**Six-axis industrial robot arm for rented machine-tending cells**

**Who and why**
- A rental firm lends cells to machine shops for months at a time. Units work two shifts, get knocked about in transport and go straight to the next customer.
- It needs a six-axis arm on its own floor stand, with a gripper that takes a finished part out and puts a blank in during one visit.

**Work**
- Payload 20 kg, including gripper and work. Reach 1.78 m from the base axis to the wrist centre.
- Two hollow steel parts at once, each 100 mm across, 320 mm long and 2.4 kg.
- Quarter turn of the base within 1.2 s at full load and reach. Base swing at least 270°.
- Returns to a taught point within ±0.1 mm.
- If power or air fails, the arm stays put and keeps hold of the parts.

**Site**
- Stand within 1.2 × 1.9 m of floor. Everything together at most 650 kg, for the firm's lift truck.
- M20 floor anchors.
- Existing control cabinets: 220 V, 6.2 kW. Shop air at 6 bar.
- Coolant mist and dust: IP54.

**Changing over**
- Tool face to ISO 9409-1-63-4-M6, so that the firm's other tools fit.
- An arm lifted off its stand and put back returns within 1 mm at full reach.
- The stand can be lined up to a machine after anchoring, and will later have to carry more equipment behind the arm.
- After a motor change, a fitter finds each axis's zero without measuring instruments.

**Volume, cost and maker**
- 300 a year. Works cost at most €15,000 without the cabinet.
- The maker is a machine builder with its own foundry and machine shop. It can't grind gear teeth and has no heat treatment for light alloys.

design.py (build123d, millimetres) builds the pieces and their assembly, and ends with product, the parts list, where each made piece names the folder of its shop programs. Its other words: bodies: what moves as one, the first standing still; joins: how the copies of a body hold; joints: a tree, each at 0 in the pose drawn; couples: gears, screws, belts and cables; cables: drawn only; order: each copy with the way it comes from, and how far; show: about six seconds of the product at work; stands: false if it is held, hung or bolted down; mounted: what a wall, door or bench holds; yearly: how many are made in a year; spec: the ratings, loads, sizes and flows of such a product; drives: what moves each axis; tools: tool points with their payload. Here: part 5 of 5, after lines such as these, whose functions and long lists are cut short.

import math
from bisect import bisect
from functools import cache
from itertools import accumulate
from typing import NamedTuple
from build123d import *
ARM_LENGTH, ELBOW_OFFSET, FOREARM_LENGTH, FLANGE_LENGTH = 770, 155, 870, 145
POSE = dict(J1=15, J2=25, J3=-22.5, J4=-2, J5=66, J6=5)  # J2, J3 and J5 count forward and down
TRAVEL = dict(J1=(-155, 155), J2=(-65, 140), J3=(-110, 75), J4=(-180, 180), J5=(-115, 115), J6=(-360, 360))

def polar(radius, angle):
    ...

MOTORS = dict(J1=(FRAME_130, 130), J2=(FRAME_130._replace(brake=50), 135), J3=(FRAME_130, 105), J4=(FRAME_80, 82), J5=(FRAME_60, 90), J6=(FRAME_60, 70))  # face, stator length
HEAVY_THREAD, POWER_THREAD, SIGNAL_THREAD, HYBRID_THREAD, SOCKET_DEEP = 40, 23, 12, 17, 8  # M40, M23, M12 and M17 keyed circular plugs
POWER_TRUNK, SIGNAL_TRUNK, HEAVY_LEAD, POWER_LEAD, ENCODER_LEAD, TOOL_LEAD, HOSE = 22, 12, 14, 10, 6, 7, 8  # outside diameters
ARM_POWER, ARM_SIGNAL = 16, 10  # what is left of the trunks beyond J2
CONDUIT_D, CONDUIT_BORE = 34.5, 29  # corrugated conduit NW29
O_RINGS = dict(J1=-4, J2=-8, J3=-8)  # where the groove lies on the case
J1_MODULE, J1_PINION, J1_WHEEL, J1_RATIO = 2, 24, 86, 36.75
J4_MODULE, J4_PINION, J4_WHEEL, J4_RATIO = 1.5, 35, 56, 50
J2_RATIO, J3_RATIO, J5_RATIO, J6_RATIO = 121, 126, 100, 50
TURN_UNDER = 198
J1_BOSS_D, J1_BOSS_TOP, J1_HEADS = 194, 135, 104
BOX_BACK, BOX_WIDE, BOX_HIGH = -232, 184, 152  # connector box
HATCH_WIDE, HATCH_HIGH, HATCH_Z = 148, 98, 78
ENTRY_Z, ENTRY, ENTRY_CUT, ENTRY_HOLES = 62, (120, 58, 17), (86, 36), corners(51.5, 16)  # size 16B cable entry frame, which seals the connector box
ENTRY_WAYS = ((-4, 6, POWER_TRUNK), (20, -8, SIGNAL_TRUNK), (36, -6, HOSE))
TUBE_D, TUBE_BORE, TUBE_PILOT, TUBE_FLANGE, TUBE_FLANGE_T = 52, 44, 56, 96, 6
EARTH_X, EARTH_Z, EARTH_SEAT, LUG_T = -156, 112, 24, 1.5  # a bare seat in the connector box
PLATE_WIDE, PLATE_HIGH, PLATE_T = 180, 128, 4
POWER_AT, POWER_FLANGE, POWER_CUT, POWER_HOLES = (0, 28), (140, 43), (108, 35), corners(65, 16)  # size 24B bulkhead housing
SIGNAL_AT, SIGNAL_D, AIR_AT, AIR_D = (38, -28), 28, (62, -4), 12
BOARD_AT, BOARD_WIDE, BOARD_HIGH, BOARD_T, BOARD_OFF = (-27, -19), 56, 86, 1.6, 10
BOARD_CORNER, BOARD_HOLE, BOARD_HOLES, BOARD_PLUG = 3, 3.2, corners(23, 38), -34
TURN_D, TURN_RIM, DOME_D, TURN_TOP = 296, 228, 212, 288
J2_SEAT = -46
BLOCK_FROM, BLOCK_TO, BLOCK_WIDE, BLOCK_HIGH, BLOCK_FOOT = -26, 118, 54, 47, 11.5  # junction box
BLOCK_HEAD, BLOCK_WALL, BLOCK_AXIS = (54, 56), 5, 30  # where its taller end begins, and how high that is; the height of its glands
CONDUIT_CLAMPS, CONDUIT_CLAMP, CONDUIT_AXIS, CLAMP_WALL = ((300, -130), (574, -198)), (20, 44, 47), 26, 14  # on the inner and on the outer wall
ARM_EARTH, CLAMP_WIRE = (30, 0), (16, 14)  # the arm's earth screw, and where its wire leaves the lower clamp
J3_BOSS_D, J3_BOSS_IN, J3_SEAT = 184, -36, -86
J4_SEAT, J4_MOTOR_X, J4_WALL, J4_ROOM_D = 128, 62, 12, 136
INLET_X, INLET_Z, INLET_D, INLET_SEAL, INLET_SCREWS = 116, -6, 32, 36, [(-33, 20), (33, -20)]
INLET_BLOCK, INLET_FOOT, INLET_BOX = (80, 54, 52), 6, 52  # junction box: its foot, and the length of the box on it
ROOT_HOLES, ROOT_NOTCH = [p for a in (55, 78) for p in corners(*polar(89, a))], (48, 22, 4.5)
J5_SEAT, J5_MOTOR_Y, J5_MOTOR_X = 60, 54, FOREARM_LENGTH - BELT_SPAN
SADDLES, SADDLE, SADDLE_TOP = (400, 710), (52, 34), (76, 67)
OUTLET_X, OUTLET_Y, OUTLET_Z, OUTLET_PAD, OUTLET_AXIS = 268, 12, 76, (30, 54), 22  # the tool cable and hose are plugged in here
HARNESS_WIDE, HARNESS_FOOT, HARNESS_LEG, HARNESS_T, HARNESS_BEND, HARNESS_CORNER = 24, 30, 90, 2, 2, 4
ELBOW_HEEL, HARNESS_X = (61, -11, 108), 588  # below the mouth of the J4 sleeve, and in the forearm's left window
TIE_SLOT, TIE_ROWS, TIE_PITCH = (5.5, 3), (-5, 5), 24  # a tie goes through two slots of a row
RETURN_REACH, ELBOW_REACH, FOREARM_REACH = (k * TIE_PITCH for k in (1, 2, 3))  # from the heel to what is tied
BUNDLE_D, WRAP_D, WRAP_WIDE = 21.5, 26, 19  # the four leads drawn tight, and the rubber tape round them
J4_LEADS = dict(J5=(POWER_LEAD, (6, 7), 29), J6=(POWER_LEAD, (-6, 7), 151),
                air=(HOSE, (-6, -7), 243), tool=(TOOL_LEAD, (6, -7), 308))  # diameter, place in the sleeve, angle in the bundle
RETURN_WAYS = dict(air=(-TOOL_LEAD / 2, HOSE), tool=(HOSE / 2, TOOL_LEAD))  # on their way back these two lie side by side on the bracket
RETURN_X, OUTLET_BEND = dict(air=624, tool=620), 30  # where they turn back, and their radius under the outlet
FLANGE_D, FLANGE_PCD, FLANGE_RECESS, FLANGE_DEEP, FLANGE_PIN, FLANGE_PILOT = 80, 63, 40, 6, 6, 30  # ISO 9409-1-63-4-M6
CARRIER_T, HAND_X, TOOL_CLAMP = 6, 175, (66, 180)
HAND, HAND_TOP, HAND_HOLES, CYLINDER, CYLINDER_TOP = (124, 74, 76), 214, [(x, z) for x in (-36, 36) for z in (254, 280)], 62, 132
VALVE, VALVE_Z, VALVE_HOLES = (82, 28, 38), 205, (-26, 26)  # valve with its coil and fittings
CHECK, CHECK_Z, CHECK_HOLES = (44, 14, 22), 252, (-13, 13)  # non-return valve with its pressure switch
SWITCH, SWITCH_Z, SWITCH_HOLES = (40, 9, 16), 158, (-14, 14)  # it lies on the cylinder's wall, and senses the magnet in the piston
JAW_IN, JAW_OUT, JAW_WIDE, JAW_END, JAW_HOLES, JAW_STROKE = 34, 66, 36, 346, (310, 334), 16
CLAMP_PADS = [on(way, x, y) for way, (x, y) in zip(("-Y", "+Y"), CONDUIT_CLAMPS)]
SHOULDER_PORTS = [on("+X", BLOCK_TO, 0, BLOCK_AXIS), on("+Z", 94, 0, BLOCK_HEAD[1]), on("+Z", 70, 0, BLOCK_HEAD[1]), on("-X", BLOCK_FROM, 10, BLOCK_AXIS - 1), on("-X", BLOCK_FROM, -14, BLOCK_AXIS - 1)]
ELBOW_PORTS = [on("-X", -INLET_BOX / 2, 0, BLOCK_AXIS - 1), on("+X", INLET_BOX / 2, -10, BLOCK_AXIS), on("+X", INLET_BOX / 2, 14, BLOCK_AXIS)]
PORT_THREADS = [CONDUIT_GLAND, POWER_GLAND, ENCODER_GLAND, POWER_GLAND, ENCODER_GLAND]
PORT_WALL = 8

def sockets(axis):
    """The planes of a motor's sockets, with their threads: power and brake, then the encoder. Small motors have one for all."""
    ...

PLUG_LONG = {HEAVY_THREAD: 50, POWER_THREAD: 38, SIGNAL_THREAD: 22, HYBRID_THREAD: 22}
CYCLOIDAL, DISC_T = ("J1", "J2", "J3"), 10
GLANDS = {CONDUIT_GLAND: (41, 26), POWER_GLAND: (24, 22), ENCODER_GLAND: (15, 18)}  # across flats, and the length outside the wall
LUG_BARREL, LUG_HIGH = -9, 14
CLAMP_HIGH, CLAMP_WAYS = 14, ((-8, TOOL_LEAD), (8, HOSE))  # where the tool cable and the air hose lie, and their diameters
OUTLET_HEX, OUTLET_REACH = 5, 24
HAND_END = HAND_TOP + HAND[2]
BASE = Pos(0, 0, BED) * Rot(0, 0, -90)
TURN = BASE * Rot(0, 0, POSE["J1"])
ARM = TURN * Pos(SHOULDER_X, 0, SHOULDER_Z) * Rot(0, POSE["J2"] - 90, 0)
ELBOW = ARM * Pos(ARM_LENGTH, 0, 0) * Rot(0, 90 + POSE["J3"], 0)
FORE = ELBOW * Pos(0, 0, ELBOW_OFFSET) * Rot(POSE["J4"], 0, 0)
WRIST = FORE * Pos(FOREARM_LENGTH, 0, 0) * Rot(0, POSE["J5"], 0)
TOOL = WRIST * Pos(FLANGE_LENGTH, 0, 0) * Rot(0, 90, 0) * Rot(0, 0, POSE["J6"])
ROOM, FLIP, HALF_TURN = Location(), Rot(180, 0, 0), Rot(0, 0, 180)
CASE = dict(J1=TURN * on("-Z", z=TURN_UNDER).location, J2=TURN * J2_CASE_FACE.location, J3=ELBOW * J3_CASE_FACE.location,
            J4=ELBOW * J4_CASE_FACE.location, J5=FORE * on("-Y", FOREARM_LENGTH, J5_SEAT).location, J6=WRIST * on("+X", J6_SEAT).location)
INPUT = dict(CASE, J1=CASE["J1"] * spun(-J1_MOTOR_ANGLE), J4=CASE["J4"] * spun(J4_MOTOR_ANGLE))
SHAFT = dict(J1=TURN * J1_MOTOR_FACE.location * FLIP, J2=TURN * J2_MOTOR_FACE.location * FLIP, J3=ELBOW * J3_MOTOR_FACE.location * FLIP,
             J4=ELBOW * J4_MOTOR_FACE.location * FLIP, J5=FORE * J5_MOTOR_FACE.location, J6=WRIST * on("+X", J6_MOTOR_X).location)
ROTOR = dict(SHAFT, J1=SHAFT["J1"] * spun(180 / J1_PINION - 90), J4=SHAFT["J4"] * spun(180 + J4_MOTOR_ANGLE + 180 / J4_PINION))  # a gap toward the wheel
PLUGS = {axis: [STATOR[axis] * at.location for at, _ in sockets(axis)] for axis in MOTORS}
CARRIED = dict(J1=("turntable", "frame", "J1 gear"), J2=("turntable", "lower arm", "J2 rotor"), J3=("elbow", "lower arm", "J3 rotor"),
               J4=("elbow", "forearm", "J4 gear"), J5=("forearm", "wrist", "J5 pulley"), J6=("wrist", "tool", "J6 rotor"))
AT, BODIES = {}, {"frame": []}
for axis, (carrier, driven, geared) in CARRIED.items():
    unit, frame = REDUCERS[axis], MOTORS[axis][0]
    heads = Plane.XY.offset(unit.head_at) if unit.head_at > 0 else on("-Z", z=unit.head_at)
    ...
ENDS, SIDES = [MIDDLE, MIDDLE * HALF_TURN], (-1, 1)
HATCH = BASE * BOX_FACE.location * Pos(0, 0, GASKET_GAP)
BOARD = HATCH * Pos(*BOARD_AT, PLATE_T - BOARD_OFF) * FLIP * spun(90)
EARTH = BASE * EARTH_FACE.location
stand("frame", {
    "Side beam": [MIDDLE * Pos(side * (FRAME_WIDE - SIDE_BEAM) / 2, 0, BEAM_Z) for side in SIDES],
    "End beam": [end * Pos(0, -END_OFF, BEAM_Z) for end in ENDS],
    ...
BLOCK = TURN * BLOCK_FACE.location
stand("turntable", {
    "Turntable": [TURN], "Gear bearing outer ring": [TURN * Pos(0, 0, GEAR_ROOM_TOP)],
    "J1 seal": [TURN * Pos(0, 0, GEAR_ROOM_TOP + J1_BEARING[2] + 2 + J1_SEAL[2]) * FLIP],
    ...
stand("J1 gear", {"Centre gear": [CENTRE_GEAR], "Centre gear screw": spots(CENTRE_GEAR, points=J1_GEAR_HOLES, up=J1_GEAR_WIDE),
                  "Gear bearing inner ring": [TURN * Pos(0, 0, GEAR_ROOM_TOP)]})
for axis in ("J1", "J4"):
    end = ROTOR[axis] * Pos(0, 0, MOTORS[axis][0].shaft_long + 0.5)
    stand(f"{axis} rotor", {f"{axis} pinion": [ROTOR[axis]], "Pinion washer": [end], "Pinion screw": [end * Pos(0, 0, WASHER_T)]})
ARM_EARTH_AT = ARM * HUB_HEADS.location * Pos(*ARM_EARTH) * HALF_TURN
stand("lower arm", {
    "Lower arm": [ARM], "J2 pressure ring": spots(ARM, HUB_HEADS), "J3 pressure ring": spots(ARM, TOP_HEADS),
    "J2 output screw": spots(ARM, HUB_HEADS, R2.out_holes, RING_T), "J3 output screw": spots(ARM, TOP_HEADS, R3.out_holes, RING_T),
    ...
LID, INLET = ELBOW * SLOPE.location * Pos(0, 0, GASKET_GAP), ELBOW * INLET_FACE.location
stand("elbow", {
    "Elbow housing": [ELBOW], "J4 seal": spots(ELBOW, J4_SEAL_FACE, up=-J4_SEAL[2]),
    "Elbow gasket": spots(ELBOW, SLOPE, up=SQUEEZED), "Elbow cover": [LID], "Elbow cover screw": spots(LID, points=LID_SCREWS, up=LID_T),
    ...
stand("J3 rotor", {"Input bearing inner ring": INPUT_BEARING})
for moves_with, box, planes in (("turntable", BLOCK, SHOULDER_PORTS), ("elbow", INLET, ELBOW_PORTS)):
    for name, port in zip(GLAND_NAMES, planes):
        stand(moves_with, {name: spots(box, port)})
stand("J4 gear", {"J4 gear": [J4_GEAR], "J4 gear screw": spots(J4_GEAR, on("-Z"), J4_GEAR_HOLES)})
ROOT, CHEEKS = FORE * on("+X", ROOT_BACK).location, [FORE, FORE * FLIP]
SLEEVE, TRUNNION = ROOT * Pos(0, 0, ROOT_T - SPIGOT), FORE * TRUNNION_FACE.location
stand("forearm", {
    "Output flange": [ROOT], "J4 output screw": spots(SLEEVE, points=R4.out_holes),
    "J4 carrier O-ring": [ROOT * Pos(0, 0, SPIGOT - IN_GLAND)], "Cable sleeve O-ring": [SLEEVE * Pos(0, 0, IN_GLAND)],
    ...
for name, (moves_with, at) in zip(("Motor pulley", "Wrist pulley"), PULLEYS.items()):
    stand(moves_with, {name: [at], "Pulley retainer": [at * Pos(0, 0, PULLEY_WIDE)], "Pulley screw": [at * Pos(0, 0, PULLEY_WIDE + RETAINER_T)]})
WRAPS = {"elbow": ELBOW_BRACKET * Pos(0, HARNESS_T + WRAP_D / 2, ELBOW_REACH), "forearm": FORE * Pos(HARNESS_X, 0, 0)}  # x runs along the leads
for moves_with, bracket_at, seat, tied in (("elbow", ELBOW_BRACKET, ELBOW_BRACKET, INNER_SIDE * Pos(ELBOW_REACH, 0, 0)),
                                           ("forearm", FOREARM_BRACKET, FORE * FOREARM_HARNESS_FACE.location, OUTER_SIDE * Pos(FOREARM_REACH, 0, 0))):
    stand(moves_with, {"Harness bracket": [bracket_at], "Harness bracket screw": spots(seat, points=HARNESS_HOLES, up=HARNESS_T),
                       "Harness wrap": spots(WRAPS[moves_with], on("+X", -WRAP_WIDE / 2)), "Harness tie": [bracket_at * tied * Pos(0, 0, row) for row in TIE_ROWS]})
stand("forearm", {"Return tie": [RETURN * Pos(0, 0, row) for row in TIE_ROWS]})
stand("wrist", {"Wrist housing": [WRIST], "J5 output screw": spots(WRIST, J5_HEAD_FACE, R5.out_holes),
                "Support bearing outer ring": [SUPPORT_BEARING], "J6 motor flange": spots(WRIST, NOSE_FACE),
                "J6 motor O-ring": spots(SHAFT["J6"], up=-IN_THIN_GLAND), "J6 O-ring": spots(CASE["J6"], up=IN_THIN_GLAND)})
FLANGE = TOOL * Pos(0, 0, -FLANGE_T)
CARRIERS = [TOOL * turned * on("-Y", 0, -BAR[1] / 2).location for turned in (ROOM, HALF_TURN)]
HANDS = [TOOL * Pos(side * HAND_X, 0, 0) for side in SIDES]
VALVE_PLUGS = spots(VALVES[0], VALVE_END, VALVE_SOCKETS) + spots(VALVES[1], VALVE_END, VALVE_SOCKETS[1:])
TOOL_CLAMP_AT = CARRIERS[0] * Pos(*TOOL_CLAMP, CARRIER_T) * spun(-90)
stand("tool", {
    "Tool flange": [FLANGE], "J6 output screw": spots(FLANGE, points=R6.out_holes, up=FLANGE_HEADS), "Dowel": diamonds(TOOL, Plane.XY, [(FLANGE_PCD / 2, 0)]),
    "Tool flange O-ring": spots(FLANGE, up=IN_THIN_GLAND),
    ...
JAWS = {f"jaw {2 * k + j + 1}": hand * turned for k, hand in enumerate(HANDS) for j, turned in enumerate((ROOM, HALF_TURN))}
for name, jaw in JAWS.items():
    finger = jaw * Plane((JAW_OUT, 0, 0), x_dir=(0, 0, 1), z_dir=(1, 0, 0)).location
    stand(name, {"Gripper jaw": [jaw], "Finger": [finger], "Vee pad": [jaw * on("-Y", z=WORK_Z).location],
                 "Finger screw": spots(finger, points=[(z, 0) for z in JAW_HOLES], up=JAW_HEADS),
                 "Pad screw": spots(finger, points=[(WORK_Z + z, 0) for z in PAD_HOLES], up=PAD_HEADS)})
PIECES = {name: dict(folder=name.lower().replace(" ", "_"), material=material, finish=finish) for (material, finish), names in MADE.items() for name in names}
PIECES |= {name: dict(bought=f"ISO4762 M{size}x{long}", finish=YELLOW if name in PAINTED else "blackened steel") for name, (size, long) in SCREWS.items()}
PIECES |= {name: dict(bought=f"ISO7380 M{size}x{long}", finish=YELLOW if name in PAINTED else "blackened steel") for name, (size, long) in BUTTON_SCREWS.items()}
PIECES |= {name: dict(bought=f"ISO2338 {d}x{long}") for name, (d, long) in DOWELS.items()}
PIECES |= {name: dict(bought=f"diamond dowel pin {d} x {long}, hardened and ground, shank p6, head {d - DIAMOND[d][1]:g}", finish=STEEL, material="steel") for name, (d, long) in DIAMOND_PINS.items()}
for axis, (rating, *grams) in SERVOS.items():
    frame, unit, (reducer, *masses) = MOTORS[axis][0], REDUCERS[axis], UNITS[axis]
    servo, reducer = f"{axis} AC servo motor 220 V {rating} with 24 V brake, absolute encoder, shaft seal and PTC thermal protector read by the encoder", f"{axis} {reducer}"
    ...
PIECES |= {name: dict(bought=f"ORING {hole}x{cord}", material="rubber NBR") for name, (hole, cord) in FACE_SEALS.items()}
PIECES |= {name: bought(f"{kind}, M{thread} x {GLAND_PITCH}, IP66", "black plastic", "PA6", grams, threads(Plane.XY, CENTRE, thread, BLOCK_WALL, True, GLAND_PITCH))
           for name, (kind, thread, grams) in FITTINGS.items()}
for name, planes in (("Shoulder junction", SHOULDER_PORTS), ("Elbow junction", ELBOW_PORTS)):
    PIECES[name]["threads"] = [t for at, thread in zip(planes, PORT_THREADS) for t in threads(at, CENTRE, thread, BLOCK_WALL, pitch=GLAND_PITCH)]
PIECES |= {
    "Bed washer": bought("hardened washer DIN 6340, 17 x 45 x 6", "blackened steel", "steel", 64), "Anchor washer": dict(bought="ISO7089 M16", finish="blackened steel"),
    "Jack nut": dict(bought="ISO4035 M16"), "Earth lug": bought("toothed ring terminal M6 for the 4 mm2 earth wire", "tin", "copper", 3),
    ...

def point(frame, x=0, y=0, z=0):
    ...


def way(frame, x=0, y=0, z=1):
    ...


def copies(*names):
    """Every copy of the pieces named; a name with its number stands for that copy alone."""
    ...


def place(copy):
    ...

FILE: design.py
# ---------------------------------------------------------------- joints and drives
AXES = dict(J1=("frame", "turntable", TURN * Pos(0, 0, TURN_UNDER), (0, 0, 1)), J2=("turntable", "lower arm", ARM * Pos(0, J2_SEAT, 0), (0, 1, 0)),
            J3=("lower arm", "elbow", ELBOW * Pos(0, J3_SEAT, 0), (0, 1, 0)), J4=("elbow", "forearm", FORE * Pos(J4_SEAT, 0, 0), (1, 0, 0)),
            J5=("forearm", "wrist", WRIST, (0, 1, 0)), J6=("wrist", "tool", FLANGE, (0, 0, 1)))
# The ranges are the controller's. J1 meets its post, and J2 and J3 their buffers, a few degrees further on; where the gripper could reach the base, the controller keeps it off.
JOINTS = [dict(name=axis, type="hinge", on=parent, moves=child, at=point(at), axis=way(at, *along), range=[end - POSE[axis] for end in TRAVEL[axis]])
          for axis, (parent, child, at, along) in AXES.items()]
SPINDLES = [(f"{axis} rotor", axis, ROTOR[axis]) for axis in MOTORS] + [(CARRIED[axis][2], axis, INPUT[axis]) for axis in ("J1", "J4", "J5")]
JOINTS += [dict(name=name, type="hinge", on=CARRIED[axis][0], moves=name, at=point(at), axis=way(AXES[axis][2], *AXES[axis][3])) for name, axis, at in SPINDLES]
JOINTS += [dict(name=name, type="slide", on="tool", moves=name, at=point(at, JAW_IN, 0, HAND_END - 10), axis=way(at, 1, 0, 0), range=[0, JAW_STROKE]) for name, at in JAWS.items()]
RATIOS = dict(J1=J1_RATIO, J2=J2_RATIO, J3=-J3_RATIO, J4=-J4_RATIO, J5=-J5_RATIO, J6=-J6_RATIO)
COUPLES = [dict(follows=CARRIED[axis][2], drive=axis, ratio=ratio, unit=True, between=[f"{axis} reducer input-1", f"{axis} reducer output-1"]) for axis, ratio in RATIOS.items()]
COUPLES += [dict(follows="J1 rotor", drive="J1 gear", ratio=-J1_WHEEL / J1_PINION, between=["J1 pinion-1", "Centre gear-1"]),
            dict(follows="J4 rotor", drive="J4 gear", ratio=-J4_WHEEL / J4_PINION, between=["J4 pinion-1", "J4 gear-1"]),
            dict(follows="J5 rotor", drive="J5 pulley", between=["Motor pulley-1", "Wrist pulley-1"], belt="Belt-1")]
COUPLES += [dict(follows=f"jaw {k + 1}", drive=f"jaw {k}", ratio=1, unit=True, between=[f"Gripper jaw-{k + 1}", f"Gripper jaw-{k}"]) for k in (1, 3)]
# rated and peak N m: the lesser of the reducer's rating and the motor's torque through the gearing; degrees a second
RATINGS = dict(J1=(980, 2450, 122), J2=(1380, 3200, 163), J3=(600, 1500, 136), J4=(140, 420, 273), J5=(96, 233, 300), J6=(46, 136, 375))
DRIVES = [dict(joint=axis, by=[f"{axis} stator-1", f"{axis} rotor-1"], rated=rated, peak=peak, speed=speed, brake=True) for axis, (rated, peak, speed) in RATINGS.items()]
DRIVES += [dict(joint=f"jaw {k}", by=[f"Gripper body-{k // 2 + 1}", f"Gripper jaw-{k}"], rated=500, peak=500, speed=80) for k in (1, 3)]

WELDS = [(f"End beam-{e}", f"Side beam-{s}") for e in (1, 2) for s in (1, 2)]
WELDS += [(f"{name}-{k + 1}", f"End beam-{k // 2 + 1}") for name in ("Beam cap", "Foot") for k in range(4)]
WELDS += [(f"Lifting eye-{k + 1}", other) for k in range(6) for other in (f"Anchor plate-{k + 1}", f"Side beam-{2 - k // 3}")]
WELDS += [(f"Riser-{k + 1}", f"Side beam-{k // 3 + 1}") for k in range(6)] + [(f"Side bracket-{k + 1}", f"Side beam-{k % 2 + 1}") for k in range(10)]
WELDS += [(f"Gusset-{k + 1}", f"Side bracket-{k + 1}") for k in range(8)]
WELDS += [(post, end) for post in copies("Column", "Column rib") for end in ("Column head-1", "Column foot-1")] + [(rib, "Column-1") for rib in copies("Column rib")]
PRESSED = {"Gear bearing inner ring": "Centre gear", "Input bearing inner ring": "J3 reducer input", "Support bearing outer ring": "Wrist housing",
           "J1 seal": "Turntable", "J4 seal": "Elbow housing", "Stop post": "Base", "Stand-off": "Connector plate",
           "Base dowel": "Bed plate", "J1 dowel": "Base", "J2 dowel": "Lower arm", "J3 dowel": "Lower arm", "J4 dowel": "Output flange", "Root dowel": "Output flange",
           "J5 dowel": "Wrist housing", "J6 dowel": "Tool flange", "Dowel": "Tool flange", "Column dowel": "Adapter", "Base diamond pin": "Bed plate", "Column diamond pin": "Adapter"}
JOINS = [[*pair, "weld"] for pair in WELDS]  # fillet welds, MAG on the frame and TIG on the column
JOINS += [[copy, f"{seat}-1", "press"] for name, seat in PRESSED.items() for copy in copies(name)]
JOINS += [["Tube collar-1", "Shoulder junction-1", "glue"]]  # self-adhesive foam
JOINS += [[tie, f"{name}-{k // len(TIE_ROWS) + 1}", "tie"] for k, tie in enumerate(copies("Harness tie")) for name in ("Harness bracket", "Harness wrap")]
JOINS += [[tie, "Harness bracket-2", "tie"] for tie in copies("Return tie")]


# ---------------------------------------------------------------- order of assembly
def put(*names, along=(0, 0, 1), travel=150):
    """Steps that bring each copy in along an axis of its own; copies that come the same way go together."""
    steps = []
    for name in names:
        ways = {}
        for copy in copies(name):
            ways.setdefault(tuple(way(place(copy), *along)), []).append(copy)
        steps += [{"put": group, "from": list(direction), "travel": travel} for direction, group in ways.items()]
    return steps


def first(*names):
    return [{"put": copies(*names)}]


def together(names, frame, along, travel):
    return [{"put": copies(*names), "from": way(frame, *along), "travel": travel}]


def bent(copy, *moves):
    """A step whose way out is several straight moves: a frame, an axis of it and a length."""
    return [{"put": [copy], "path": [[long * v for v in way(frame, *along)] for frame, along, long in moves]}]


def group(name, steps, frame, along=(0, 0, 1), travel=300):
    """What is built aside, and the step that brings it in."""
    return [{"group": name, "steps": steps}] + together(["@" + name], frame, along, travel)


def motor(axis):
    return [f"{axis} {part}" for part in ("stator", "rotor", "brake", "encoder")]


def reducer(axis):
    parts = [f"{axis} reducer {part}" for part in ("case", "output", "input")] + [f"{axis} main bearing"] + [f"{axis} cycloid disc"] * (axis in CYCLOIDAL)
    return first(*parts) + [{"put": [f"{axis} O-ring-1"], "in_place": "opened"}] * (axis in O_RINGS)


X, Y, Z, BELOW, BEHIND = (1, 0, 0), (0, 1, 0), (0, 0, 1), (0, 0, -1), (-1, 0, 0)
FLOOR_FRAME = (first("Side beam-1") + together(["End beam-1"], ROOM, (0, -1, 0), 150) + together(["End beam-2"], ROOM, (0, 1, 0), 150) + together(["Side beam-2"], ROOM, (0, 0, 1), 200)
               + put("Beam cap") + put("Foot", "Anchor plate", along=BELOW) + put("Lifting eye", along=(0, 1, 0), travel=200) + put("Riser")
               + put("Side bracket", "Gusset", "End bracket", along=(0, 1, 0)) + put("Bracket screw")
               + [step for name, along, long in (("Jack screw", Z, 40), ("Jack nut", BELOW, 18)) for copy in copies(name) for step in bent(copy, (place(copy), along, long), (ROOM, Z, 100))]
               + put("Bed plate", "Bed washer", "Bed screw", "Base dowel", "Base diamond pin"))
J1_GEARING = reducer("J1") + put("Centre gear", "Centre gear screw") + together(["Gear bearing inner ring", "Gear bearing outer ring"], TURN, (0, 0, 1), 60)
TURNTABLE = first("Turntable") + put("J1 seal") + group("J1 gearing", J1_GEARING, TURN, BELOW, 200) + put("J1 case screw") + put("Buffer", travel=20)
CONNECTORS = (first("Connector plate") + put("Stand-off", along=BELOW) + put("Power inlet", "Power inlet screw", "Signal inlet", "Air inlet")
              + put("Signal inlet nut", "Air inlet nut", along=BELOW) + put("Battery board", "Board screw"))
PEDESTAL = (first("Base") + group("stop post", first("Stop post") + put("Stop sleeve", along=BELOW), BASE) + put("Drain plug", "J1 carrier O-ring", "J1 dowel")
            + group("turntable", TURNTABLE, BASE, travel=250) + put("J1 output screw", "Cable tube O-ring", travel=200)
            + put("Cable tube", along=BELOW, travel=350) + put("Cable tube screw", "Earth lug-1", "Earth screw-1", travel=200))
JUNCTION = first("Shoulder junction") + put("Tube collar", along=BELOW) + put("Conduit fitting-1", "Power gland-1", "J2 power gland", "Encoder gland-1", "Encoder gland-2", travel=40)
LOWER_ARM = (first("Lower arm") + put("J2 dowel", "J3 dowel", "Carrier O-ring", "Grease plug-4", "Grease plug-5", "Earth lug-2", "Earth screw-2") + put("J3 buffer", travel=20)
             + bent("Conduit clamp-1", (ARM, Y, -8), (ARM, X, -260), (ARM, Y, -150)) + put("Conduit clamp screw-1")
             + bent("Conduit clamp-2", (ARM, Y, 12), (ARM, X, 86), (ARM, Y, -150)) + put("Conduit clamp screw-2"))
SHOULDER = (put("Motor O-ring-1", "Motor O-ring-2", travel=420) + group("J1 motor", first(*motor("J1")) + put("J1 pinion", "Pinion washer-1", "Pinion screw-1"), TURN, travel=420) + put("J1 motor screw", travel=380)
            + put("Grease plug-1", "Grease plug-2", travel=350) + [{"group": "junction", "steps": JUNCTION}] + bent("@junction", (BLOCK, Z, 3), (BLOCK, (4, -1.5, 1), 12), (BLOCK, X, 300))
            + put("Shoulder junction screw", travel=350)
            + group("J2 gearing", reducer("J2"), CASE["J2"]) + put("J2 case screw") + together(motor("J2"), SHAFT["J2"], BELOW, 250) + put("J2 motor screw", "J2 input screw", "Grease plug-3", travel=300)
            + group("lower arm", LOWER_ARM, ARM, (0, -1, 0)) + put("J2 pressure ring", "J2 output screw", travel=250))
J3_GEARING = reducer("J3") + together(["Input bearing inner ring", "Input bearing outer ring"], CASE["J3"], BELOW, 200)
J4_GEARING = reducer("J4") + put("J4 gear", along=BELOW) + put("J4 gear screw")
ELBOW_UNIT = (first("Elbow housing") + put("J4 seal", "Motor O-ring-3", "J4 motor O-ring", "J4 O-ring", travel=220) + group("J3 gearing", J3_GEARING, CASE["J3"]) + put("J3 case screw")
              + together(motor("J3"), SHAFT["J3"], BELOW, 150) + put("J3 motor screw", "J3 input screw", travel=280) + group("J4 gearing", J4_GEARING, CASE["J4"], travel=150) + put("J4 case screw")
              + put("Harness bracket-1", "Harness bracket screw-1", "Harness bracket screw-2", travel=220)
              + group("J4 motor", first(*motor("J4")) + put("J4 pinion", "Pinion washer-2", "Pinion screw-2"), SHAFT["J4"], BELOW, 260) + put("J4 motor screw", travel=220)
              + put("J4 carrier O-ring") + group("output flange", first("Output flange") + put("J4 dowel", "Root dowel"), ROOT)
              + put("J4 output screw", "Cable sleeve O-ring", "Cable sleeve", "Cable sleeve screw", travel=200)
              + put("Grease plug-6", "Grease plug-7", "Grease plug-8", "Junction O-ring", "Elbow junction", "Elbow junction screw", travel=200)
              + put("Conduit fitting-2", "Power gland-2", "Encoder gland-3", travel=340))
J5_DRIVE = first("Motor plate") + together(motor("J5"), SHAFT["J5"], BELOW, 100) + put("J5 motor screw", "Motor pulley", "Pulley retainer-1", "Pulley screw-1")
J6_DRIVE = (first("J6 motor flange") + put("J6 motor O-ring", along=BELOW) + together(motor("J6"), SHAFT["J6"], BELOW, 100) + put("J6 motor screw", "J6 O-ring")
            + group("J6 gearing", reducer("J6"), CASE["J6"], travel=100) + put("J6 input screw"))
WRIST_UNIT = first("Wrist housing") + put("J5 dowel") + together(["Support bearing inner ring", "Support bearing outer ring"], TRUNNION, Z, 50)
FLANGE_UNIT = first("Tool flange") + put("Dowel", "J6 dowel") + put("Tool flange O-ring", along=BELOW)
FOREARM_UNIT = (first("Forearm") + group("wrist", WRIST_UNIT, FORE, X, 200) + group("J5 gearing", reducer("J5"), FORE, Y, 100) + put("J5 case screw", "J5 output screw", travel=200)
                + put("Trunnion", "Trunnion screw") + group("J6 drive", J6_DRIVE, CASE["J6"], travel=200)
                + put("J6 case screw") + group("tool flange", FLANGE_UNIT, FLANGE) + put("J6 output screw", "Wrist pulley") + group("J5 drive", J5_DRIVE, SHAFT["J5"], travel=200)
                + [{"put": ["Belt-1"], "in_place": "wound"}]  # it is endless, and slips over the pulleys with the motor plate slid forward
                + put("Pulley retainer-2", "Pulley screw-2", "Motor plate screw", "Tool socket", "Air outlet", "Cable clamp", "Cable clamp screw")
                + put("Harness bracket-2", along=BELOW) + put("Harness bracket screw-3", "Harness bracket screw-4"))
# The tool cable and the hose are joined to the outlet while the forearm's root is open, and wait at a side window.
# Each lead comes with its motor plug on, and is drawn in from that end; its crimped contacts are then clipped into the inlets, and the connector box is closed.
WIRING = (put("Power plug", "J2 power plug", "Signal plug", "Hybrid plug-3", travel=100)
          + bent("Hybrid plug-1", (PLUGS["J4"][0], Z, 12), (LID, Z, 150)) + bent("Hybrid plug-2", (PLUGS["J5"][0], Z, 85), (FORE, Y, -150))
          + [{"put": [copy], "in_place": "wound"} for copy in copies("Harness wrap")]
          + [{"put": [copy], "in_place": "tied"} for copy in copies("Harness tie", "Return tie")])  # with J4 at its zero, and the leads untwisted
ROOT_SCREWS = [step for copy, (_, z) in zip(copies("Root screw"), ROOT_HOLES) for step in bent(copy, (FORE, X, 34), (FORE, Z, math.copysign(60, z)))]
COVERS = (put("Entry frame", "Entry frame screw", "Connector gasket") + group("connectors", CONNECTORS, HATCH, travel=100) + put("Connector plate screw")
          + put("Elbow gasket", "Elbow cover", "Elbow cover screw", "Side gasket") + put("Side cover", along=(0, 1, 0)) + put("Side cover screw"))
COLUMN_UNIT = first("Column head") + put("Column", "Column rib", "Column foot")
GRIPPING = (group("adapter", first("Adapter") + put("Column dowel", "Column diamond pin"), TOOL) + put("Adapter screw") + group("column", COLUMN_UNIT, TOOL) + put("Column screw", "Carrier bar-1", "Carrier bar screw", travel=200)
            + put("Carrier plate-1", *(f"Carrier screw-{k}" for k in (1, 3, 5))) + put("Carrier bar-2", *(f"Carrier screw-{k}" for k in (2, 4, 6)), travel=60))
for k in range(2):
    GRIPPING += together([f"Gripper body-{k + 1}", f"Gripper jaw-{2 * k + 1}", f"Gripper jaw-{2 * k + 2}"], TOOL, (0, 1, 0), 200)
    GRIPPING += together(copies("Carrier screw")[6 + 4 * k:10 + 4 * k], CARRIERS[0], (0, 0, 1), 100)
GRIPPING += put("Carrier plate-2") + together(copies("Carrier screw")[14:], CARRIERS[1], (0, 0, 1), 100)
GRIPPING += put("Valve", "Valve screw", "Check valve", "Check valve screw", "Jaw switch", "Switch screw") + put("Valve plug", travel=30) + put("Tool clamp", "Tool clamp screw", "Tool plug")
for k, jaw in enumerate(JAWS.values()):
    finger = first(f"Finger-{k + 1}") + put(f"Vee pad-{k + 1}", along=BEHIND) + together([f"Pad screw-{2 * k + j}" for j in (1, 2)], jaw, (1, 0, 0), 50)
    GRIPPING += group(f"finger {k + 1}", finger, jaw, travel=200) + together([f"Finger screw-{2 * k + j}" for j in (1, 2)], jaw, (1, 0, 0), 50)
ORDER = (FLOOR_FRAME + group("pedestal", PEDESTAL, BASE, travel=200) + put("Anchor washer", "Anchor screw", travel=80) + SHOULDER
         + group("elbow", ELBOW_UNIT, ELBOW, (0, 1, 0), 200) + put("J3 pressure ring", "J3 output screw") + group("forearm", FOREARM_UNIT, FORE, (1, 0, 0), 150) + ROOT_SCREWS
         + WIRING + COVERS + GRIPPING + put("Workpiece", travel=400))


# ---------------------------------------------------------------- harness
def lead(d, finish, *stretches):
    """A cable through stretches: a body, the frame in which its points are given, and the points with their directions."""
    return dict(d=d, finish=finish, through=[[moves_with, point(frame, *at), way(frame, *along)] for moves_with, frame, points in stretches for at, along in points])


def round_bends(*points):
    """A lead's points with their directions, and two more between each pair, which keep the bends round."""
    out = [points[0]]
    for first_point, last_point in zip(points, points[1:]):
        a, u, b, v = map(Vector, (*first_point, *last_point))
        handle = (b - a).length / 3 / math.cos(math.radians(u.get_angle(v) / 4)) ** 2
        curve = Edge.make_bezier(a, a + u.normalized() * handle, b - v.normalized() * handle, b)
        out += [(curve @ (k / 3), curve % (k / 3)) for k in (1, 2)] + [last_point]
    return out


def into(axis, number):
    """A lead's last point, at the back of a motor's plug."""
    return CARRIED[axis][0], PLUGS[axis][number], [((0, 0, PLUG_LONG[sockets(axis)[number][1]]), BELOW)]


DARK, GREY, ORANGE, GREEN, EARTHED = "black rubber", "#9a9ab0 plastic", "#d86a10 plastic", "#2f7a3a plastic", "#9ac020 plastic"


# where each lies in the J1 tube, and in the shoulder's junction box
POWER_WAY, SIGNAL_WAY, AIR_WAY = ((-2, -10), (4, 28)), ((-6, 12), (-13, 34)), ((11, 7), (15, 37))


def tube_mouth(lane):
    return "turntable", TURN, [((*lane[0], TURN_TOP), Z)]


def in_box(lane):
    return "turntable", BLOCK, [((34, *lane[1]), X), ((44, *lane[1]), X)]


def riser(start, entry, low, lane):
    """From the connector plate through the entry frame and up the J1 tube, at whose mouth the sleeve of a trunk ends."""
    (x, y), (across, down, _) = lane[0], entry
    return [("frame", BASE, [(start, X), *(((EARTH_X + along, across, ENTRY_Z - down), X) for along in (-ENTRY[2], 16)), ((x - 55, y, low), X), ((x, y, J1_HEADS - TUBE_FLANGE_T), Z), ((x, y, 140), Z)]),
            tube_mouth(lane)]


def to_conduit(lane):
    side, high = lane[1]
    return in_box(lane), ("turntable", BLOCK, [((BLOCK_TO - PORT_WALL - 4, side / 2, (high + BLOCK_AXIS) / 2), X)])


def through_gland(moves_with, box, planes, number):
    return moves_with, box * planes[number].location, [((0, 0, -BLOCK_WALL), Z), ((0, 0, GLANDS[PORT_THREADS[number]][1]), Z)]


def from_conduit(y=0, z=0):
    return "elbow", ELBOW, [((INLET_X + BLOCK_AXIS - 1 + y, -INLET_BOX / 2, INLET_Z + z), Y)]


def in_bundle(name):
    d, _, angle = J4_LEADS[name]
    return polar((BUNDLE_D - d) / 2, angle)


def across_j4(name, *beyond):
    """From the conduit through the elbow's junction box and round the J3 tube to the elbow's bracket, then free through the J4 sleeve and along the axis to the forearm's."""
    y, z = J4_LEADS[name][1]
    low, high, near, far = (point(link.inverse() * WRAPS[moves_with], along * WRAP_WIDE / 2, *in_bundle(name)) for moves_with, link in (("elbow", ELBOW), ("forearm", FORE)) for along in SIDES)
    mouth = (high[0] + ELBOW_OFFSET + z - high[2], y, ELBOW_OFFSET + z)
    return [from_conduit(y / 3, -z / 3),
            ("elbow", ELBOW, [((INLET_X, y, INLET_Z - z), BEHIND), ((98, y, INLET_Z - z), BEHIND),
                              ((46 - 0.7 * z, y, 46 - 0.7 * z), (-0.7, 0, 0.7)), (low, Z), *round_bends((high, Z), (mouth, X))]),
            ("forearm", FORE, [(near, X), *round_bends((far, X), *beyond)])]


def to_outlet(name, side):
    """Beyond the forearm's bracket it turns in a half circle, is tied on the bracket's other side, and runs back to the outlet clear of the leads that twist."""
    (aside, d), x = RETURN_WAYS[name], RETURN_X[name]
    out, back = Vector(x, *in_bundle(name)), Vector(x, FOREARM_REACH - RETURN_REACH - aside, (WRAP_D + d) / 2 + HARNESS_T)
    tip, end = (out + back) / 2 + ((back - out).length / 2, 0, 0), Vector(OUTLET_X, side * OUTLET_Y, OUTLET_Z - 10)
    tied = [((HARNESS_X - along * HARNESS_WIDE / 2, back.Y, back.Z), BEHIND) for along in SIDES]
    rise = round_bends((end + (OUTLET_BEND, 0, -OUTLET_BEND), BEHIND), (end, Z))
    return *across_j4(name), ("forearm", FORE, [*round_bends((out, X), (tip, back - out), (back, BEHIND)), *tied, *rise])


def to_gripper(y, side):
    """From the outlet along the forearm's top, and in a loose turn round the column to the clamp on the gripper: 1.25 m between clamps, of which J5 and J6 take up 1.1."""
    top = [((x + along, y, high + CLAMP_HIGH / 2), X) for x, high in zip(SADDLES, SADDLE_TOP) for along in (-22, 22)]
    coil = [((*polar(r, angle), z - y / 2), (*polar(1, angle - 90), 0)) for r, angle, z in ((120, -90, 116), (134, -180, 112), (138, -270, 105), (128, -350, 92))]
    return (("forearm", FORE, [((OUTLET_X + OUTLET_REACH, side * OUTLET_Y, OUTLET_Z + OUTLET_AXIS), X), *top,
                               ((800 + y, -56, 80), (0.6, -1, -0.3)), ((820 + y, -118, 5), (0, -0.2, -1)), ((826 + y, -120, -110), (0.2, 0, -1))]),
            ("tool", TOOL, [((85 + y, -85, 60), (-0.6, -0.2, 1)), *coil]), ("tool", TOOL_CLAMP_AT, [((along, y, CLAMP_HIGH / 2), BEHIND) for along in (26, -22)]))


def valve_plug(number, along):
    return "tool", VALVE_PLUGS[number], [((0, 0, PLUG_LONG[SIGNAL_THREAD]), along)]


CONDUIT = [("turntable", BLOCK, [((BLOCK_TO + along, 0, BLOCK_AXIS), X) for along in (6, 26)]),
           ("turntable", TURN, [((-56, -210, 276), (0.6, -0.7, -0.3)), ((57, -248, 280), (1, -0.1, 0.35)), ((138, -248, 372), (0.3, 0.15, 1))]),
           ("lower arm", ARM, [((14, -200, -18), (1, 0.65, 0.15)), ((130, -152, -8), X)]),
           *(("lower arm", ARM * pad.location, [((along, 0, CONDUIT_AXIS), X) for along in (-12, 12)]) for pad in CLAMP_PADS),
           ("lower arm", ARM, [((662, -206, 2), (1, -0.6, 0.2))]),
           ("elbow", ELBOW, [((4, -236, -22), (1, 0, 0.55)), ((106, -178, -8), (0.6, 1, 0))]),
           ("elbow", INLET * ELBOW_PORTS[0].location, [((0, 0, along), BELOW) for along in (26, 6)])]

# Supply rails, all from the control cabinet, whose two-channel stop circuit cuts motor power and the brakes' supply:
#   motor power, 3 x 220 V from six fused drivers; peak J1 23 A, J2 39 A, J3 17 A, J4 13 A, J5 8 A, J6 8 A: power inlet, power trunk
#   protective earth: power inlet to its own screw in the base, a wire to the screw in the lower arm, and a core to each motor's case, which bonds the link that carries it
#   brakes, 24 V 4 A from six brake outputs: power inlet, power trunk
#   encoders, which also read the winding thermistors, 5 V 1 A: signal inlet, signal trunk; 3.6 V from the fused battery board keeps the turn counts
#   valves, jaw switches and pressure switches, 24 V 0.5 A from the tool outputs and inputs: signal trunk, tool socket, tool cable
#   air, 6 bar: air inlet, one hose to the air outlet, tool hose; a check valve ahead of each valve keeps the grip if the hose fails, and its switch stops the arm
# At the shoulder's junction box a power and brake lead and an encoder lead leave the trunks for J1 and for J2. The conduit carries the rest to the elbow's box,
# where two such leads leave for J3. J4, J5 and J6 have one hybrid cable each: three phases and earth, two cores for the brake and six for the encoder.
# The J5 and J6 hybrid cables and the tool cable are torsion-rated robot cables with PUR jackets, and the hose is polyurethane 8 x 5 of robot grade: all for +-360 degrees a metre.
# They take J4's turn between the two harness brackets, and are tied nowhere in between.
CABLES = [
    lead(POWER_TRUNK, DARK, *riser((BOX_BACK + 14, POWER_AT[0], HATCH_Z - POWER_AT[1]), ENTRY_WAYS[0], 44, POWER_WAY)),
    lead(SIGNAL_TRUNK, GREEN, *riser((BOX_BACK + 10, SIGNAL_AT[0] + 3, HATCH_Z - SIGNAL_AT[1]), ENTRY_WAYS[1], 58, SIGNAL_WAY)),
    lead(HOSE, "#2060c0 plastic", *riser((BOX_BACK + 10, AIR_AT[0], HATCH_Z - AIR_AT[1]), ENTRY_WAYS[2], 44, AIR_WAY), *to_conduit(AIR_WAY), *CONDUIT, *to_outlet("air", 1)),
    lead(3, "red plastic", ("frame", BOARD, [((0, BOARD_PLUG, BOARD_T), Z), ((0, BOARD_PLUG, 16), Z)]), ("frame", HATCH, [((18, -23, -34), X), ((SIGNAL_AT[0] - 9, SIGNAL_AT[1], -11), Z)])),
    lead(4, EARTHED, ("frame", BASE, [((BOX_BACK + 14, -44, HATCH_Z - POWER_AT[1]), X), ((-196, -34, 80), (0, 0.5, 1))]), ("frame", EARTH, [((LUG_BARREL, 0, LUG_HIGH), BELOW)])),
    lead(4, EARTHED, ("lower arm", ARM * CLAMP_PADS[0].location, [((-CONDUIT_CLAMP[0] / 2, *CLAMP_WIRE), BEHIND)]), ("lower arm", ARM, [((90, -142, 24), BEHIND)]),
         ("lower arm", ARM_EARTH_AT, [((LUG_BARREL, 0, LUG_HIGH), BELOW)])),
    lead(POWER_LEAD, DARK, tube_mouth(POWER_WAY), in_box(POWER_WAY), through_gland("turntable", BLOCK, SHOULDER_PORTS, 1), ("turntable", BLOCK, [((140, -66, 146), (0.2, -1, 0.2))]), into("J1", 0)),
    lead(ENCODER_LEAD, DARK, tube_mouth(SIGNAL_WAY), in_box(SIGNAL_WAY), through_gland("turntable", BLOCK, SHOULDER_PORTS, 2), ("turntable", BLOCK, [((114, -76, 182), (0.2, -1, 0.3))]), into("J1", 1)),
    lead(HEAVY_LEAD, DARK, tube_mouth(POWER_WAY), through_gland("turntable", BLOCK, SHOULDER_PORTS, 3), ("turntable", TURN, [((62, 84, 316), (0.6, 1, 0)), ((108, 164, 302), (0.55, 1, 0))]), into("J2", 0)),

    lead(ENCODER_LEAD, DARK, tube_mouth(SIGNAL_WAY), through_gland("turntable", BLOCK, SHOULDER_PORTS, 4), ("turntable", TURN, [((32, 88, 316), (0.5, 1, 0)), ((92, 212, 322), (0.6, 1, 0.2))]), into("J2", 1)),
    lead(ARM_POWER, DARK, tube_mouth(POWER_WAY), *to_conduit(POWER_WAY)),
    lead(ARM_SIGNAL, GREEN, tube_mouth(SIGNAL_WAY), *to_conduit(SIGNAL_WAY)),
    lead(CONDUIT_D, "#55565e plastic", *CONDUIT),
    lead(POWER_LEAD, DARK, from_conduit(), through_gland("elbow", INLET, ELBOW_PORTS, 1), ("elbow", ELBOW, [((146, 215, -8), Y)]), into("J3", 0)),
    lead(ENCODER_LEAD, GREY, from_conduit(), through_gland("elbow", INLET, ELBOW_PORTS, 2), ("elbow", ELBOW, [((140, 250, 12), Y)]), into("J3", 1)),
    lead(POWER_LEAD, ORANGE, from_conduit(), ("elbow", ELBOW, [((INLET_X, 0, INLET_Z), BEHIND), ((98, 0, INLET_Z), BEHIND),
                                                               ((48, -20, 48), (-0.7, -0.2, 0.7)), ((-17, -26, 118), (-0.75, 0, 0.65))]), into("J4", 0)),
    lead(POWER_LEAD, ORANGE, *across_j4("J5", ((636, -21, 2), (0.3, -1, -0.1)), ((669, -48, 0), X)), into("J5", 0)),
    # under the side cover it passes the J5 encoder, and lies in a loop round the axis, which takes up J5's turn
    lead(POWER_LEAD, ORANGE, *across_j4("J6", ((630, -42, 8), (-0.1, -1, 0.2)), ((662, -79, 24), (1, 0, 0.2))),
         ("forearm", FORE, [((J5_MOTOR_X, -79, 33), X), ((FOREARM_LENGTH, -79, -40), X), ((FOREARM_LENGTH + 38, -78, -6), (-0.3, 0, 1)), ((FOREARM_LENGTH + 15, -76, 9), (-1, 0.4, -0.3))]), into("J6", 0)),
    lead(TOOL_LEAD, GREY, *to_outlet("tool", -1)),
    lead(TOOL_LEAD, GREY, *to_gripper(CLAMP_WAYS[0][0], -1), ("tool", TOOL, [((20, -54, 236), BEHIND)]), valve_plug(1, BELOW)),
    lead(TOOL_LEAD, DARK, valve_plug(0, Z), ("tool", TOOL, [((0, -62, 178), (1, 0, -0.2)), ((66, -68, 184), (1, 0, 0.4))]), valve_plug(2, BELOW)),
    lead(HOSE, DARK, *to_gripper(CLAMP_WAYS[1][0], 1), ("tool", TOOL, [((HAND_X - CHECK[0] / 2, -50, CHECK_Z - 5), X)])),
    lead(HOSE, DARK, ("tool", TOOL, [((HAND_X - CHECK[0] / 2, -53, CHECK_Z + 5), (-1, -0.2, 0)), ((0, -56, 248), BEHIND), ((CHECK[0] / 2 - HAND_X, -53, CHECK_Z - 5), (-1, 0.2, 0))])),
    *(lead(6, finish, ("tool", hand, [((x, -59, VALVE_Z - VALVE[2] / 2), BELOW), ((x, -59, 125), BELOW), ((x, -30, 96), Y), ((x, 0, CYLINDER_TOP), Z)]))
      for hand in HANDS for x, finish in ((-16, GREY), (16, DARK))),
    *(lead(d, DARK, ("tool", hand, [((x, -50, CHECK_Z - CHECK[2] / 2), BELOW), ((x, -50, VALVE_Z + VALVE[2] / 2), BELOW)])) for hand in HANDS for x, d in ((-4, 6), (6, 3))),
    *(lead(3, DARK, ("tool", hand, [((0, -CYLINDER / 2 - SWITCH[1], SWITCH_Z), (0, -1, 0)), ((0, -56, VALVE_Z - VALVE[2] / 2), Z)])) for hand in HANDS)]

OPEN, SHUT = {"jaw 3": JAW_STROKE}, {"jaw 3": 0}
product = {
    "name": "Six-axis handling robot with double gripper", "yearly": 300,
    "pieces": PIECES, "bodies": BODIES, "joins": JOINS, "joints": JOINTS, "couples": COUPLES, "drives": DRIVES, "order": ORDER, "cables": CABLES,
    "tools": [{"on": "Tool flange-1", "at": point(TOOL), "payload_kg": 20}],  # the gripper and its work are part of these 20 kg
    "stands": False, "mounted": copies("Anchor plate"),  # each by an M20 floor anchor, which belongs to the building
    "show": [{"move": OPEN, "seconds": 0.3}, {"move": SHUT, "seconds": 0.3},
             {"move": {"J2": -22, "J3": 8, "J5": 14}, "seconds": 0.9},
             {"move": {"J1": 75, "J2": -8, "J3": 24, "J4": 35, "J5": -25, "J6": 180}, "seconds": 1.6},
             {"move": {"J1": -85, "J2": 6, "J3": 10, "J4": -30, "J5": 5, "J6": -20}, "seconds": 2},
             {"move": dict.fromkeys(AXES, 0), "seconds": 1.3}],
    # IP54 holds for the joints, the covers and the connector box; the hollow under the base holds only the sleeved harness, and drains
    "spec": {"grams": 571000, "volts": 220, "watts": 6200, "ip": 54, "mates": [["Tool flange-1", f"PCD {FLANGE_PCD}"]],
             "flows": [{"of": "air", "bar": 6, "in": point(HATCH, *AIR_AT, PLATE_T + 14), "out": point(HATCH, *AIR_AT, PLATE_T - 12), "bore": 5}]}}
